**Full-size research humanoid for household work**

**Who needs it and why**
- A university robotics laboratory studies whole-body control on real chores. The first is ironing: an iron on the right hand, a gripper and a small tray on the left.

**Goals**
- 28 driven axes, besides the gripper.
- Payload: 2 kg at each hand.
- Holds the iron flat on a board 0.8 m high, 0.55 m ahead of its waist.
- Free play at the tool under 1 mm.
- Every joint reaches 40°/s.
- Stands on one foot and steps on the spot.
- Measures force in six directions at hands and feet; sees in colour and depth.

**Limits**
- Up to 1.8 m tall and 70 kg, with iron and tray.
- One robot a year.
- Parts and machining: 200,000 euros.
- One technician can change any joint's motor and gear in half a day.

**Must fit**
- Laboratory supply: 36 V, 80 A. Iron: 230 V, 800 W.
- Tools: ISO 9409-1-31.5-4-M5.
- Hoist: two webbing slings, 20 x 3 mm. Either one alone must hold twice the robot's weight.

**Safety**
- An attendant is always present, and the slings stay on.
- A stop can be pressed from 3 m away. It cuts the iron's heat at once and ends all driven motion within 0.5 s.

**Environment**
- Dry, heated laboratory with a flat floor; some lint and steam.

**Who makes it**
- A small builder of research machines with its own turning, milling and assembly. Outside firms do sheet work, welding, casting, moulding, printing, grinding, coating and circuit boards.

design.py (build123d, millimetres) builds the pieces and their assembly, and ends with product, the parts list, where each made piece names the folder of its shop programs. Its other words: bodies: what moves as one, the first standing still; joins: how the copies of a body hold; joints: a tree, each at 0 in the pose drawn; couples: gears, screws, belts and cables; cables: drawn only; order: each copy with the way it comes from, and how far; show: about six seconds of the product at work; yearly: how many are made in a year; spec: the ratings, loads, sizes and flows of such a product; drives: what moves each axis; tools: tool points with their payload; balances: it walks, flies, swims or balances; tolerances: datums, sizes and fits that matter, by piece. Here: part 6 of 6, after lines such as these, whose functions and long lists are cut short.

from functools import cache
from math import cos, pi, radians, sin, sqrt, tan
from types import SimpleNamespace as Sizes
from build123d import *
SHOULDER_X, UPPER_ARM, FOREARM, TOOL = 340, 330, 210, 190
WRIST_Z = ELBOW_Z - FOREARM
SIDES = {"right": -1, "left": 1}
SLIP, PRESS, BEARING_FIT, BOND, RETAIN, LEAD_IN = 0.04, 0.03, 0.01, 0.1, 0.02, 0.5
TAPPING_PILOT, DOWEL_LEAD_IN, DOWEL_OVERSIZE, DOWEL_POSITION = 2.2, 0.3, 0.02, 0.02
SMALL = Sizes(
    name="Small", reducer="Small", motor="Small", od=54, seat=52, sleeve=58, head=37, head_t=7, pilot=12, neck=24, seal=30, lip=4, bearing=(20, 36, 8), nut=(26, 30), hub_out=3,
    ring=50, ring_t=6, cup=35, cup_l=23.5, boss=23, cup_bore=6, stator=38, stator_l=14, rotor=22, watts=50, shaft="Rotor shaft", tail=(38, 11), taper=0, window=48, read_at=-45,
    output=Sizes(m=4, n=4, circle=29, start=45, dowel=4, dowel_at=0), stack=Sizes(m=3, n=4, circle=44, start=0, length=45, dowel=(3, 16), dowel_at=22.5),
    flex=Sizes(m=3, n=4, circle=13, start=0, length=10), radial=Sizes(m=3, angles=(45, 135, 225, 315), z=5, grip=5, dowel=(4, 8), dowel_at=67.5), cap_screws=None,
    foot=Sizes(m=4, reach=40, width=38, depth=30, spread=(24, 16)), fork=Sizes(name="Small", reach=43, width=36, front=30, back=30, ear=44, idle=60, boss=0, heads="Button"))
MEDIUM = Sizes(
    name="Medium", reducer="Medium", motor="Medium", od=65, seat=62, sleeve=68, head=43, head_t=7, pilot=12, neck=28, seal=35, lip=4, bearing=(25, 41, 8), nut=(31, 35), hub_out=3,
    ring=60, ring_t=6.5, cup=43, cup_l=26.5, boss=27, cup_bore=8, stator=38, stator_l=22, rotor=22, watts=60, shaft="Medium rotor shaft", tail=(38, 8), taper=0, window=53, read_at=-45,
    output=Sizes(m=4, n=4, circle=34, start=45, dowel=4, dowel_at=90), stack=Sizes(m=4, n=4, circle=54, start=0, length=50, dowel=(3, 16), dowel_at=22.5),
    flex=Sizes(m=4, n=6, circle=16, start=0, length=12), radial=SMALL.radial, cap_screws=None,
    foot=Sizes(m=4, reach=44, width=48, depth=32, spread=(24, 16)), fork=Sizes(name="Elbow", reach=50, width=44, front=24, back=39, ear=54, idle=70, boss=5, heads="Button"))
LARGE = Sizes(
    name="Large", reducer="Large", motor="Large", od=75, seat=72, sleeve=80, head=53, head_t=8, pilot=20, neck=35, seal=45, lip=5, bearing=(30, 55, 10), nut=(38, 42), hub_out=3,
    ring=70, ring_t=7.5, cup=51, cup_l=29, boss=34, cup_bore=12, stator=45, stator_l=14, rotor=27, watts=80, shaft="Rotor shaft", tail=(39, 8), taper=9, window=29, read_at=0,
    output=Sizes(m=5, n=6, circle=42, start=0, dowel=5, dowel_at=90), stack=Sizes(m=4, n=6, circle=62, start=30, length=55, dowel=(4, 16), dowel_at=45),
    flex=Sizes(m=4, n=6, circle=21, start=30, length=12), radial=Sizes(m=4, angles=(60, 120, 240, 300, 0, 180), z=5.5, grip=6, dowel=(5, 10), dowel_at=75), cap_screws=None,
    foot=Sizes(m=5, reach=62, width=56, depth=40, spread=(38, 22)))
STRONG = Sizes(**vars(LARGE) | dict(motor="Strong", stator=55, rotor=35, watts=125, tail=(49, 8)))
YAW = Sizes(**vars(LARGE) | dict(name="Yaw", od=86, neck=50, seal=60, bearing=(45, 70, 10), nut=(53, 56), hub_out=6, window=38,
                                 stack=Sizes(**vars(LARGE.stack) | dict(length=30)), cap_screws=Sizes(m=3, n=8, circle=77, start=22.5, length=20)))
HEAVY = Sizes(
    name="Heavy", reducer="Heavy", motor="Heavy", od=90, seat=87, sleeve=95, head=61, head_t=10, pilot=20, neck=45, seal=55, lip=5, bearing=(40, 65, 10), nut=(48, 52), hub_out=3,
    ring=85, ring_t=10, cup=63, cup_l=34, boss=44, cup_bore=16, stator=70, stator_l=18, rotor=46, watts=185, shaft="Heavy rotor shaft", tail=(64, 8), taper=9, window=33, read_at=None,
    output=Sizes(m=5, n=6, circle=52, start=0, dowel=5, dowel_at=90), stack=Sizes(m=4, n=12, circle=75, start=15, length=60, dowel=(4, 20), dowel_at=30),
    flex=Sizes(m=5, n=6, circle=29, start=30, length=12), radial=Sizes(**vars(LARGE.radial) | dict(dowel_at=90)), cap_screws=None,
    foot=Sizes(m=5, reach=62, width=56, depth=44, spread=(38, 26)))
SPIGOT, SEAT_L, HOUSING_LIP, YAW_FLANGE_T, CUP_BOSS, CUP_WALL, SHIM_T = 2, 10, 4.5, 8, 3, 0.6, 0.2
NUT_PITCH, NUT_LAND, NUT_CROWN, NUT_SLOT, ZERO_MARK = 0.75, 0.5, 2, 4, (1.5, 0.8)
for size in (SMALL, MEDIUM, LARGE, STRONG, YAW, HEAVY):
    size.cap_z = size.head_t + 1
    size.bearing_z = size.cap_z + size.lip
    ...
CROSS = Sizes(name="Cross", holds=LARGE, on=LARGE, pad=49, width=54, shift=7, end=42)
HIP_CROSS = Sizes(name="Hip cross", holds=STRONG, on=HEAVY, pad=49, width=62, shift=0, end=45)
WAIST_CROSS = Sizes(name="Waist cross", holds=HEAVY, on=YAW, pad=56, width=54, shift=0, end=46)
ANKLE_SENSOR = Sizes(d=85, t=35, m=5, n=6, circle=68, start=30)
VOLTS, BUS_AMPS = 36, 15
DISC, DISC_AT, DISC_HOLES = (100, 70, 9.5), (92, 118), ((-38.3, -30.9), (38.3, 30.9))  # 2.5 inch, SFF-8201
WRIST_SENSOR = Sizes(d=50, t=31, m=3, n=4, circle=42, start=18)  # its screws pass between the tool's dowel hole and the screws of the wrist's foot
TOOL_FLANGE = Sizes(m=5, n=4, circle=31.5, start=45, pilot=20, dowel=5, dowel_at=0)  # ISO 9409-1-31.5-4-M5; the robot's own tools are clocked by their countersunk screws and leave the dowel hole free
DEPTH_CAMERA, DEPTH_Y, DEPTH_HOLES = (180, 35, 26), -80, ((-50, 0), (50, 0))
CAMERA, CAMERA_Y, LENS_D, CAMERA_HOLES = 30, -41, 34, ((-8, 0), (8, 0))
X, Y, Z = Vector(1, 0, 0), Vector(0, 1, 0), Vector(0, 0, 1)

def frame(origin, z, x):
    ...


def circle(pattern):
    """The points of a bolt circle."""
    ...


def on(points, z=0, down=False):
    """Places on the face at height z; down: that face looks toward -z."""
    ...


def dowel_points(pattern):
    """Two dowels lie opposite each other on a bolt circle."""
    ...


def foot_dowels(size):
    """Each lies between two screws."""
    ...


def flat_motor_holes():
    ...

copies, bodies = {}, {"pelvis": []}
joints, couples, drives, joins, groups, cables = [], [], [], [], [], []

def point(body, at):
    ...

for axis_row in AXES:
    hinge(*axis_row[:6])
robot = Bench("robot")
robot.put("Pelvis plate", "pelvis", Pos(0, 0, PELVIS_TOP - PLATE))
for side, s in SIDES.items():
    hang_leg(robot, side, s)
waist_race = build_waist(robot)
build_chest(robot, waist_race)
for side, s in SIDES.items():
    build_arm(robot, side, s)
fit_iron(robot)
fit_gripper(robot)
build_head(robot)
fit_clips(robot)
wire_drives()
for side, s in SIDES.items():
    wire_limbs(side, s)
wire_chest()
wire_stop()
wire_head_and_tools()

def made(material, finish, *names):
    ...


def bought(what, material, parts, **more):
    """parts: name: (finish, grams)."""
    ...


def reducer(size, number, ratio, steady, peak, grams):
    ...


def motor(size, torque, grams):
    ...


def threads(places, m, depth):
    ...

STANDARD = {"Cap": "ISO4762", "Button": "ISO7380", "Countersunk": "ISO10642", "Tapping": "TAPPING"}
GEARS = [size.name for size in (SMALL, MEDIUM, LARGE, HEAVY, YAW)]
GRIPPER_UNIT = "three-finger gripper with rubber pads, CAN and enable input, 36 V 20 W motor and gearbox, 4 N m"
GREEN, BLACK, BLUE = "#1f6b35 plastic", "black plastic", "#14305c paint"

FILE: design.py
pieces = {
    **made("aluminium 7075-T6", "aluminium", *(f"{n} output flange" for n in GEARS), "Waist trunnion"),
    **made("aluminium 6061-T6", "aluminium", *(f"{n} {part}" for n in GEARS for part in ("bearing cap", "gear housing")),
           *(f"{n} {part}" for n in GEARS[:-1] for part in ("footed housing", "motor housing", "motor cover")), "Strong motor housing", "Strong motor cover", "Knee bearing cap",
           "Input housing", "Cross", "Hip cross", "Waist cross", "Disc plate", "Large idle ear", "Large output ear", "Leg fork base", "Hip fork base",
           "Shoulder fork base", *(f"{n} {part}" for n in ("Small", "Elbow") for part in ("fork base", "idle ear", "output ear")),
           "Idle cap", "Hip hub", "Waist hub", "Hub washer", "Waist washer", "Knee sleeve",
           "Inner thigh plate", "Outer thigh plate", "Inner shin plate", "Outer shin plate", "Thigh bar", "Shin bar", "Foot", "Hip mount", "Waist foot",
           "Chest front", "Chest back", "Chest side", "Chest corner", "Chest top", "Chest shelf", "Idle cheek", "Driven cheek", "Chest panel", "Chest web",
           "Computer frame", "Shoulder sleeve", "Shoulder gusset", "Shoulder block", "Arm collar", "Forearm", "Wrist adapter", "Neck column"),
    **made("aluminium 6061-T6", "black paint", "Pelvis plate", "Waist tube", "Yaw motor housing", "Arm tube"),
    **made("alloy steel 42CrMo4", "steel", "Rotor shaft", "Medium rotor shaft", "Heavy rotor shaft", "Input shaft"),
    **made("stainless steel 303", "stainless steel", "Trunnion", "Knee trunnion", *(f"{n} ring nut" for n in GEARS)),
    **made("PA12", "light grey plastic", "Left motor bracket", "Right motor bracket", "Carrier tray", "Collar band", "Neck support"),
    **made("PA12", "#d8352a plastic", "Red band", "Red arm band"),
    **made("PA12", "black plastic", "Black band", "Black arm band", "Tray bracket"),
    **made("PA12", "white plastic", "Tray", "Head shell", "Head lid", "Head floor"),
    **made("PA12", "#2fb344 plastic", "Iron flange", "Front jaw", "Rear jaw"),
    **made("rubber", "#6b4a38 plastic", "Sole"),
    **made("rubber", "black rubber", "Tray mat"),
    **made("FR4", "#1f6b35 plastic", "Thigh board", "Shin board", "Carrier board"),
    **{name: {"bought": f"{STANDARD[name.split()[0]]} {name.split()[-1]}"} for name in copies if " screw " in name},
    **{name: {"bought": f"ISO2338 {name.split()[-1]}"} for name in copies if name.startswith("Dowel")},
    **{f"{name} bearing {ring} ring": {"bought": f"BEARING {code}"} for name, code in (("Rotor", 688), ("Idle", 6802)) for ring in ("inner", "outer")},
    **bought("ground inner-ring spacer 8 x 10 x 1", "steel", {"Bearing spacer": ("steel", 0.2)}),
    **bought("hardened oversize dowel pin 4.02 x 8 with an extraction thread", "steel", {"Pull dowel 4x8": ("steel", 0.7)}),
    **bought("hardened oversize dowel pin 5.02 x 10 with an extraction thread", "steel", {"Pull dowel 5x10": ("steel", 1.3)}),
    **{name: piece for size, grams in ((SMALL, 0.7), (LARGE, 1.2), (HEAVY, 1.5)) for d, length in [size.stack.dowel] for name, piece in bought(
        f"hardened diamond locating pin, {length} long, press-fit shank {d} m6, head {d - SLIP}", "steel", {f"Diamond dowel {d}x{length}": ("steel", grams)}).items()},
    **bought("slotted spring pin ISO 8752, 2 x 14", "steel", {"Cross pin": ("blackened steel", 0.2)}),
    **bought("diametrically magnetised encoder magnet for the AS5045, NdFeB N35H, 6 x 3", "steel", {"Sensor magnet": ("steel", 0.6)}),
    **bought("thin ball bearing 6709-2RS, 45 x 55 x 6", "steel", {"Can bearing inner ring": ("steel", 11), "Can bearing outer ring": ("steel", 14)}),
    **bought("crossed roller bearing RB2008, 20 x 36 x 8", "steel", {"Small output bearing inner ring": ("steel", 17), "Small output bearing outer ring": ("steel", 23)}),
    **bought("crossed roller bearing RB2508, 25 x 41 x 8", "steel", {"Medium output bearing inner ring": ("steel", 22), "Medium output bearing outer ring": ("steel", 28)}),
    **bought("crossed roller bearing RB3010, 30 x 55 x 10", "steel", {"Large output bearing inner ring": ("steel", 50), "Large output bearing outer ring": ("steel", 70)}),
    **bought("crossed roller bearing RB4010, 40 x 65 x 10", "steel", {"Heavy output bearing inner ring": ("steel", 65), "Heavy output bearing outer ring": ("steel", 85)}),
    **bought("crossed roller bearing RB4510, 45 x 70 x 10", "steel", {"Yaw output bearing inner ring": ("steel", 75), "Yaw output bearing outer ring": ("steel", 95)}),
    **{name: piece for size, grams in ((SMALL, 1), (MEDIUM, 1.3), (LARGE, 3), (HEAVY, 4), (YAW, 4)) for name, piece in bought(
        f"shaft seal {size.neck} x {size.seal} x {size.lip - 1}", "rubber NBR", {f"{size.name} seal": ("black rubber", grams)}).items()},
    **bought("diamond-coated friction shim, 0.2 thick", "steel", {f"{n} friction shim": ("steel", grams) for n, grams in zip(GEARS, (0.4, 0.5, 0.8, 1.4))}),
    # The reducer sets have the catalogue's ring, cup and outer bolt circle; their screw counts, dowel hole, boss and dished wave generator are ordered to suit
    **reducer(SMALL, 14, 100, 14, 36, (32, 19, 42)),
    **reducer(MEDIUM, 17, 120, 51, 70, (55, 28, 62)),
    **reducer(LARGE, 20, 100, 64, 107, (85, 45, 100)),
    **reducer(LARGE, 20, 160, 64, 120, (85, 45, 100)),
    **reducer(HEAVY, 25, 160, 140, 229, (145, 80, 190)),
    **motor(SMALL, 0.14, (62, 26)),
    **motor(MEDIUM, 0.22, (95, 43)),
    **motor(LARGE, 0.3, (90, 44)),
    **motor(STRONG, 0.5, (130, 80)),
    **motor(HEAVY, 1.1, (250, 130)),
    **bought("incremental encoder kit, 1024 lines, 5 V", "FR4", {**{f"{size.motor} encoder reader": (GREEN, grams) for size, grams in ((SMALL, 3), (LARGE, 4), (STRONG, 6), (HEAVY, 10))},
                                                                 "Motor encoder disc": ("steel", 3)}),
    **bought("absolute ring encoder 37, 12 bit, 5 V", "steel", {"Small encoder ring": ("blackened steel", 2), "Small read head": (BLACK, 2)}),
    **bought("absolute ring encoder 43, 12 bit, 5 V", "steel", {"Medium encoder ring": ("blackened steel", 2.5), "Medium read head": (BLACK, 2)}),
    **bought("absolute ring encoder 53, 12 bit, 5 V", "steel", {"Large encoder ring": ("blackened steel", 3), "Large read head": (BLACK, 2), "Yaw read head": (BLACK, 2)}),
    **bought("absolute magnetic encoder board AS5045, 12 bit, 5 V", "FR4", {"Angle sensor": (GREEN, 4)}),
    **bought("flat brushless motor 45 with Hall sensors and encoder, 36 V 50 W, 0.1 N m", "steel", {"Flat motor": ("steel", 75), "Flat motor rotor": ("steel", 45)}),
    **bought("timing pulley HTD 3M, 48 teeth", "aluminium", {"Large pulley": ("aluminium", 38)}),
    **bought("timing pulley HTD 3M, 24 teeth, D bore", "aluminium", {"Small pulley": ("aluminium", 10)}),
    **bought("timing belt HTD 264-3M-6", "rubber CR", {"Belt": ("black rubber", 4)}),
    **bought("solder-in servo drive module with CAN, quick-stop input and two-channel STO, 36 V, 8 A, 20 A peak, 12 V 1.5 W logic supply", "FR4", {"Servo drive": ("#1b2620 plastic", 14)}),
    **bought("six-axis force-torque sensor 85 x 35", "aluminium", {"Ankle sensor": (BLUE, 360)},
             threads=threads(on(circle(ANKLE_SENSOR), down=True), ANKLE_SENSOR.m, 14) + threads(on(circle(LARGE.output), ANKLE_SENSOR.t), LARGE.output.m, 12)),
    **bought("six-axis force-torque sensor 50 x 31, tool side to ISO 9409-1-31.5-4-M5 with its dowel hole, fixing screws 18 degrees off that hole", "aluminium", {"Wrist sensor": (BLUE, 140)}, threads=threads(on(circle(TOOL_FLANGE), WRIST_SENSOR.t), TOOL_FLANGE.m, 10)),
    **bought("inertial measurement unit, 5 V", "aluminium", {"Inertial unit": ("#e2571e paint", 50)}),
    **bought("split push-in cable bush 16 x 13", "rubber EPDM", {"Cable bush": ("black rubber", 0.6)}),
    **bought("bonded cable tie mount 12 x 12, with its tie", "PA6", {"Cable clip": ("light grey plastic", 0.6)}),
    **bought("flush grommet sleeve 6 x 4.6 x 3", "silicone", {"Lead grommet": ("black rubber", 0.1)}),
    **bought("flush grommet sleeve 4 x 2.9 x 3", "silicone", {"Feedback grommet": ("black rubber", 0.1)}),
    **bought("push-in cable bush 30 x 27 with a tie lug, for an 8 mm plate", "rubber EPDM", {"Pelvis grommet": ("black rubber", 2)}),
    **bought("push-in cable bush 30 x 27 for a 5 mm plate", "rubber EPDM", {"Chest grommet": ("black rubber", 1.5)}),
    **bought("push-in cable bush 18 x 15 for a 5 mm plate", "rubber EPDM", {"Neck grommet": ("black rubber", 0.8)}),
    **bought("large washer ISO 7093, 4.3 x 12 x 1", "steel", {"Bracket washer": ("zinc steel", 0.8)}),
    **bought("nylon spacer 3.4 x 6 x 5", "PA6", {"Spacer": ("white plastic", 0.2)}),
    **bought("Mini-ITX computer with cooler, 12 V 60 W", "FR4", {"Mainboard": ("#1d4a30 plastic", 230), "Cooler": ("#26282b paint", 140), "Fan": (BLACK, 35),
                                                               "Chip sink": ("#26282b paint", 35), "Memory": ("#3f57a8 plastic", 20), "Riser card": (GREEN, 28), "Ports": ("steel", 90)}),
    **bought("2.5 inch solid-state disc", "aluminium", {"Disc": ("#4a4644 paint", 80)}, threads=threads(on(DISC_HOLES, down=True), 3, 4)),
    **bought("PCI card for CAN buses and force sensors", "FR4", {"Interface card": (GREEN, 130)}),
    **bought("inlet socket of the laboratory power supply, 36 V 80 A", "PA6", {"Supply socket": ("grey plastic", 60)}),
    **bought("DC contactor 48 V 80 A with precharge and mirror contact, 12 V coil", "PA6", {"Contactor": (BLACK, 220)}),
    **bought("emergency stop button in a box, two channels", "PC", {"Stop button": ("#c0281e plastic", 110)}),
    **bought("blade fuse block 58 V with a minus bar: seven ways of 15 A on one stud, one of 15 A apart", "PA6", {"Fuse block": (BLACK, 170)}),
    **bought("shunt regulator for braking energy, 42 V", "aluminium", {"Braking clamp": ("#26282b paint", 60)}),
    **bought("DC-DC converter, 36 V to 12 V 30 A, common minus, with ten fused outputs", "aluminium", {"Converter": ("#26282b paint", 220)}),
    **bought("two-channel safety relay with instant contacts and contacts delayed 0.3 s, monitored reset and feedback loop, 12 V", "PA6", {"Safety relay": ("#d9b420 plastic", 150)}),
    **bought("watchdog timer relay, two pulse inputs, 0.1 s, two contacts, 12 V", "PA6", {"Watchdog": ("grey plastic", 25)}),
    **bought("emergency stop station with reset button, two channels, on a 5 m lead", "PC", {"Remote stop": ("#d9b420 plastic", 180)}),
    **bought("enclosed in-line two-pole relay, 230 V 16 A, 12 V coil", "ABS", {"Iron relay": ("grey plastic", 90)}),
    **bought("five-port Ethernet switch, 12 V 3 W", "ABS", {"Network switch": ("grey plastic", 100)}),
    **bought(GRIPPER_UNIT, "PA6", {"Gripper case": (BLACK, 520), "Gripper fingers": (BLACK, 80), "Gripper thumb": (BLACK, 45)}),
    **bought(GRIPPER_UNIT, "rubber NBR", {"Finger pad": ("black rubber", 3), "Thumb pad": ("black rubber", 6)}),
    **bought("travel steam iron with thermostat and thermal fuse, 230 V 800 W", "PP", {"Iron body": ("white plastic", 260), "Iron sole": ("stainless steel", 230),
                                                                                    "Iron tank": ("#6f9bd1 plastic", 40), "Iron dial": ("white plastic", 5),
                                                                                    "Iron grip": ("#5b6064 plastic", 4), "Iron button": ("#6f9bd1 plastic", 3)}),
    **bought("earthed mains plug CEE 7/4 on the iron's cord, 230 V 16 A", "PVC", {"Mains plug": ("white plastic", 40)}),
    **bought("colour and depth camera, USB 5 V", "ABS", {"Depth camera": (BLACK, 170)}, threads=threads(on(DEPTH_HOLES, -DEPTH_CAMERA[2] / 2, down=True), 3, 8)),
    **bought("smoked acrylic dome window, 36 across", "PMMA", {"Eye dome": ("#15171a plastic", 3)}),
    **bought("camera with lens, USB 5 V", "aluminium", {"Camera": (BLACK, 110)}, threads=threads([frame((x, -CAMERA / 2, 0), -Y, X) for x, _ in CAMERA_HOLES], 3, 7)),
}
pieces["Black band"]["folder"] = pieces["Red band"]["folder"] = "board_band"
pieces["Black arm band"]["folder"] = pieces["Red arm band"]["folder"] = "arm_band"
for size in (SMALL, MEDIUM, LARGE, HEAVY, YAW):
    fine, seat_z = {"d": size.bearing[0], "pitch": NUT_PITCH}, size.cup_z - size.hub_out
    pieces[f"{size.name} output flange"]["threads"] = [{"male": True, **fine, "from": [0, 0, seat_z], "to": [0, 0, size.cup_z - SHIM_T]}]
    pieces[f"{size.name} ring nut"]["threads"] = [{"male": False, **fine, "from": [0, 0, 0], "to": [0, 0, size.nut_t]}]
pieces["Flat motor"]["threads"] = threads(on(flat_motor_holes(), down=True), 3, 5)

# Round dowels leave no play. The piece that they pass right through is the jig for those behind it: they are clamped up, reamed together and marked as a pair
REAMED_THROUGH = {
    "Small fork base": ["Small output flange"], "Small output ear": ["Small output flange", "Small fork base"], "Small idle ear": ["Small fork base"],
    "Elbow fork base": ["Medium output flange"], "Elbow output ear": ["Medium output flange", "Elbow fork base"], "Elbow idle ear": ["Elbow fork base"],
    "Shoulder fork base": ["Arm collar"], "Large output ear": ["Large output flange", "Shoulder fork base"], "Large idle ear": ["Shoulder fork base", "Hip fork base", "Leg fork base"],
    "Hip fork base": ["Yaw output flange", "Heavy footed housing"], "Leg fork base": ["Large footed housing"], "Pelvis plate": ["Hip mount"], "Hip mount": ["Input housing"],
    "Inner thigh plate": ["Large output flange", "Hip hub"], "Outer shin plate": ["Large output flange", "Knee sleeve"], "Inner shin plate": ["Knee bearing cap"],
    "Waist tube": ["Yaw motor housing"], "Driven cheek": ["Waist hub"], "Chest front": ["Driven cheek", "Idle cheek"], "Chest back": ["Driven cheek", "Idle cheek"],
    "Chest side": ["Shoulder sleeve"], "Shoulder sleeve": ["Large motor housing"], "Knee sleeve": ["Strong motor housing"], "Neck column": ["Small motor housing"],
    "Cross": ["Large motor housing"], "Hip cross": ["Strong motor housing"], "Waist cross": ["Heavy motor housing"],
    "Arm tube": ["Arm collar", "Medium motor housing"], "Forearm": ["Medium footed housing", "Small motor housing"],
}
# Dowel holes that are blind on both sides are held to their places; those of hubs and crosses slide over the flange's dowels
CLOSE_DOWELS = {
    **dict.fromkeys(("Large output flange", "Yaw output flange", "Hip hub"), on(dowel_points(LARGE.output), down=True)),
    **dict.fromkeys(("Heavy output flange", "Waist hub"), on(dowel_points(HEAVY.output), down=True)),
    **{cross.name: [frame((cross.pad, y, z - cross.shift), X, Y) for z, y in dowel_points(cross.on.output)] for cross in (CROSS, HIP_CROSS, WAIST_CROSS)},
    "Small footed housing": [Pos(0, 0, -SMALL.housing_z) * place for place in foot_dowels(SMALL)],
    "Wrist adapter": on([(s * SMALL.foot.spread[0] / 2, 0) for s in (-1, 1)], down=True),
}
tolerances = {name: {"features": [{"at": [round(v, 3) for v in (place * Pos(0, 0, -2)).position], "size": "H7", "position": DOWEL_POSITION} for place in places]}
              for name, places in CLOSE_DOWELS.items()}
tolerances["together"] = [[jig, piece] for jig, behind in REAMED_THROUGH.items() for piece in behind]


def pose(seconds, **angles):
    return {"move": {name.replace("_", " "): angle for name, angle in angles.items()}, "seconds": seconds}


def right(**angles):
    return {f"right_{name}": angle for name, angle in angles.items()}


def left(**angles):
    return {f"left_{name}": angle for name, angle in angles.items()}


def weight_on(side):
    """Hips and ankles roll until that foot is under the centre of mass."""
    roll = {"hip_roll": 12 * SIDES[side], "ankle_roll": -12 * SIDES[side]}
    return right(**roll) | left(**roll)


STEP = {"hip_pitch": -17, "knee": 34, "ankle_pitch": -17}
STAND = dict.fromkeys((*STEP, "hip_yaw"), 0)
product = {
    "name": "Humanoid robot, ironing",
    "yearly": 1,
    "pieces": pieces,
    "bodies": bodies,
    "joins": joins,
    "joints": joints,
    "couples": couples,
    "drives": drives,
    "tools": [{"on": f"Wrist sensor-{i}", "at": point(f"{side} hand", (s * SHOULDER_X, 0, WRIST_Z - TOOL)), "payload_kg": 2} for i, (side, s) in enumerate(SIDES.items(), 1)],
    "balances": True,  # the ankles keep it up on a slope; stiff and upright it would tip backward at 5 degrees
    # 36 V, 80 A from the laboratory's supply: socket, two contactors in series, fuse block ("inlet", "contactor link", "switched plus", 16 mm2), then six buses
    #   ("supply", and red and black of each "bus", 1.5 mm2) fused at 15 A. Each pole has one Mega-Fit contact, which takes 1.5 to 4 mm2 and 23 A. The motors' rated powers:
    #   each arm with a neck drive 430 W (and 20 for the gripper), hip yaw and roll with the waist's yaw 315 W or its pitch 420 W, each thigh and shin 410 W: 14.7 A at most,
    #   and 22 A at a leg's peak. The braking clamp is on the seventh way. The computers hold the motors' total draw to 60 A.
    # Each of the 28 motors (7 A rated and 10 A peak at most) has a servo drive of 8 A and 20 A peak behind a 10 A fuse. Its "motor" cable is the red lead with the phases
    #   (3 x 0.75 mm2) and the black one with Hall sensors and motor encoder; "angle" brings the joint's absolute encoder. The drive gives them 5 V. No brakes.
    # 12 V, 30 A from the converter, fed ahead of the contactors through a 15 A fuse ("converter fuse"), 21 A in all: three computers with their fans and discs (15 A), network
    #   switch, safety relay with its coils and the watchdog ("feed", 2 A), and on four outputs fused at 2 A the logic of seven drives each ("logic", 0.9 A), so that a stop
    #   loses no joint angle. That current returns by the bus's minus, which is never switched. The interface cards feed no drive: their "CAN" lead is the pair and its screen.
    # The white lead of each "bus" takes CAN, the 12 V and the three stop lines on from board to board, on 2 A contacts.
    # 5 V from the computers: both cameras and the inertial unit on USB; the four force sensors on the interface cards ("force").
    # Stop, category 1, by wire alone: the button on the back ("stop loop"), the attendant's ("remote stop": 5 m, to stand clear of the arms, with nothing else on it; drawn shorter)
    #   or the watchdog ("watchdog loop", with its 12 V) opens both channels of the safety relay. At once that cuts the iron's mains ("iron relay coil") and drops HALT, on which
    #   every drive brakes by itself in 0.15 s, within 7 degrees, and takes no further order. After 0.3 s it drops both STO lines of every drive (all three in "enable") and both
    #   contactors ("coil"). A broken wire acts as a stop. The computers are only told ("stop signal"), and no move follows. Only the reset button closes the relay again, and only
    #   if both mirror contacts, in the coils' leads, show the contactors open.
    # Each limb computer pulses the watchdog ("heartbeat") only while all its drives answer and have their 36 V, so a hung program or a blown fuse also cuts the heater in 0.1 s.
    #   After a reset it has one second in which to bring the buses up. Without power the joints sink, so the robot works in slings from the laboratory's hoist, led through the
    #   shoulders' gussets, and never unattended: the attendant lifts the limp arm, and the cooling iron with it, off the cloth.
    # 230 V, 3.5 A: only the iron, by its own earthed cord and plug, through that relay.
    # A "motor" lead, an "angle" lead, a CAN lead, a bus's white lead and the leads of the stop circuit each hold several cores in one jacket
    "cables": cables,
    "tolerances": tolerances,
    "order": groups + robot.steps,
    "show": [
        pose(0.7, waist_yaw=-9, waist_pitch=8, **right(shoulder_pitch=-13, shoulder_roll=5, shoulder_yaw=3, elbow=-2, wrist_yaw=-4, wrist_pitch=1)),
        pose(0.6, waist_yaw=-17, neck_yaw=8, **right(shoulder_pitch=-10, shoulder_yaw=2, elbow=-4, wrist_yaw=-3)),
        pose(1, waist_yaw=0, waist_pitch=0, neck_yaw=0, **right(shoulder_pitch=0, shoulder_roll=0, shoulder_yaw=0, elbow=0, wrist_yaw=0, wrist_pitch=0)),
        pose(0.5, waist_pitch=-12, neck_pitch=-10),
        pose(1.4, waist_yaw=-43, waist_pitch=-36, neck_yaw=65, neck_pitch=-20, **right(shoulder_pitch=13, shoulder_roll=-52, shoulder_yaw=-29, elbow=14, wrist_yaw=70, wrist_pitch=-30),
             **left(shoulder_pitch=9, shoulder_roll=-11, shoulder_yaw=12, elbow=-79, wrist_yaw=14, wrist_pitch=-20), **weight_on("left")),
        pose(0.4, grip=18, **right(**STEP, hip_yaw=-12)),
        pose(0.4, grip=0, **right(**STAND)),
        pose(0.6, neck_yaw=30, **weight_on("right")),
        pose(0.4, **left(**STEP, hip_yaw=12)),
        pose(0.4, **left(**STAND)),
    ],
    # Mass, with the iron and the tray
    "spec": {"grams": 61000, "volts": VOLTS, "watts": 2880, "size": [None, None, 1550]},
}
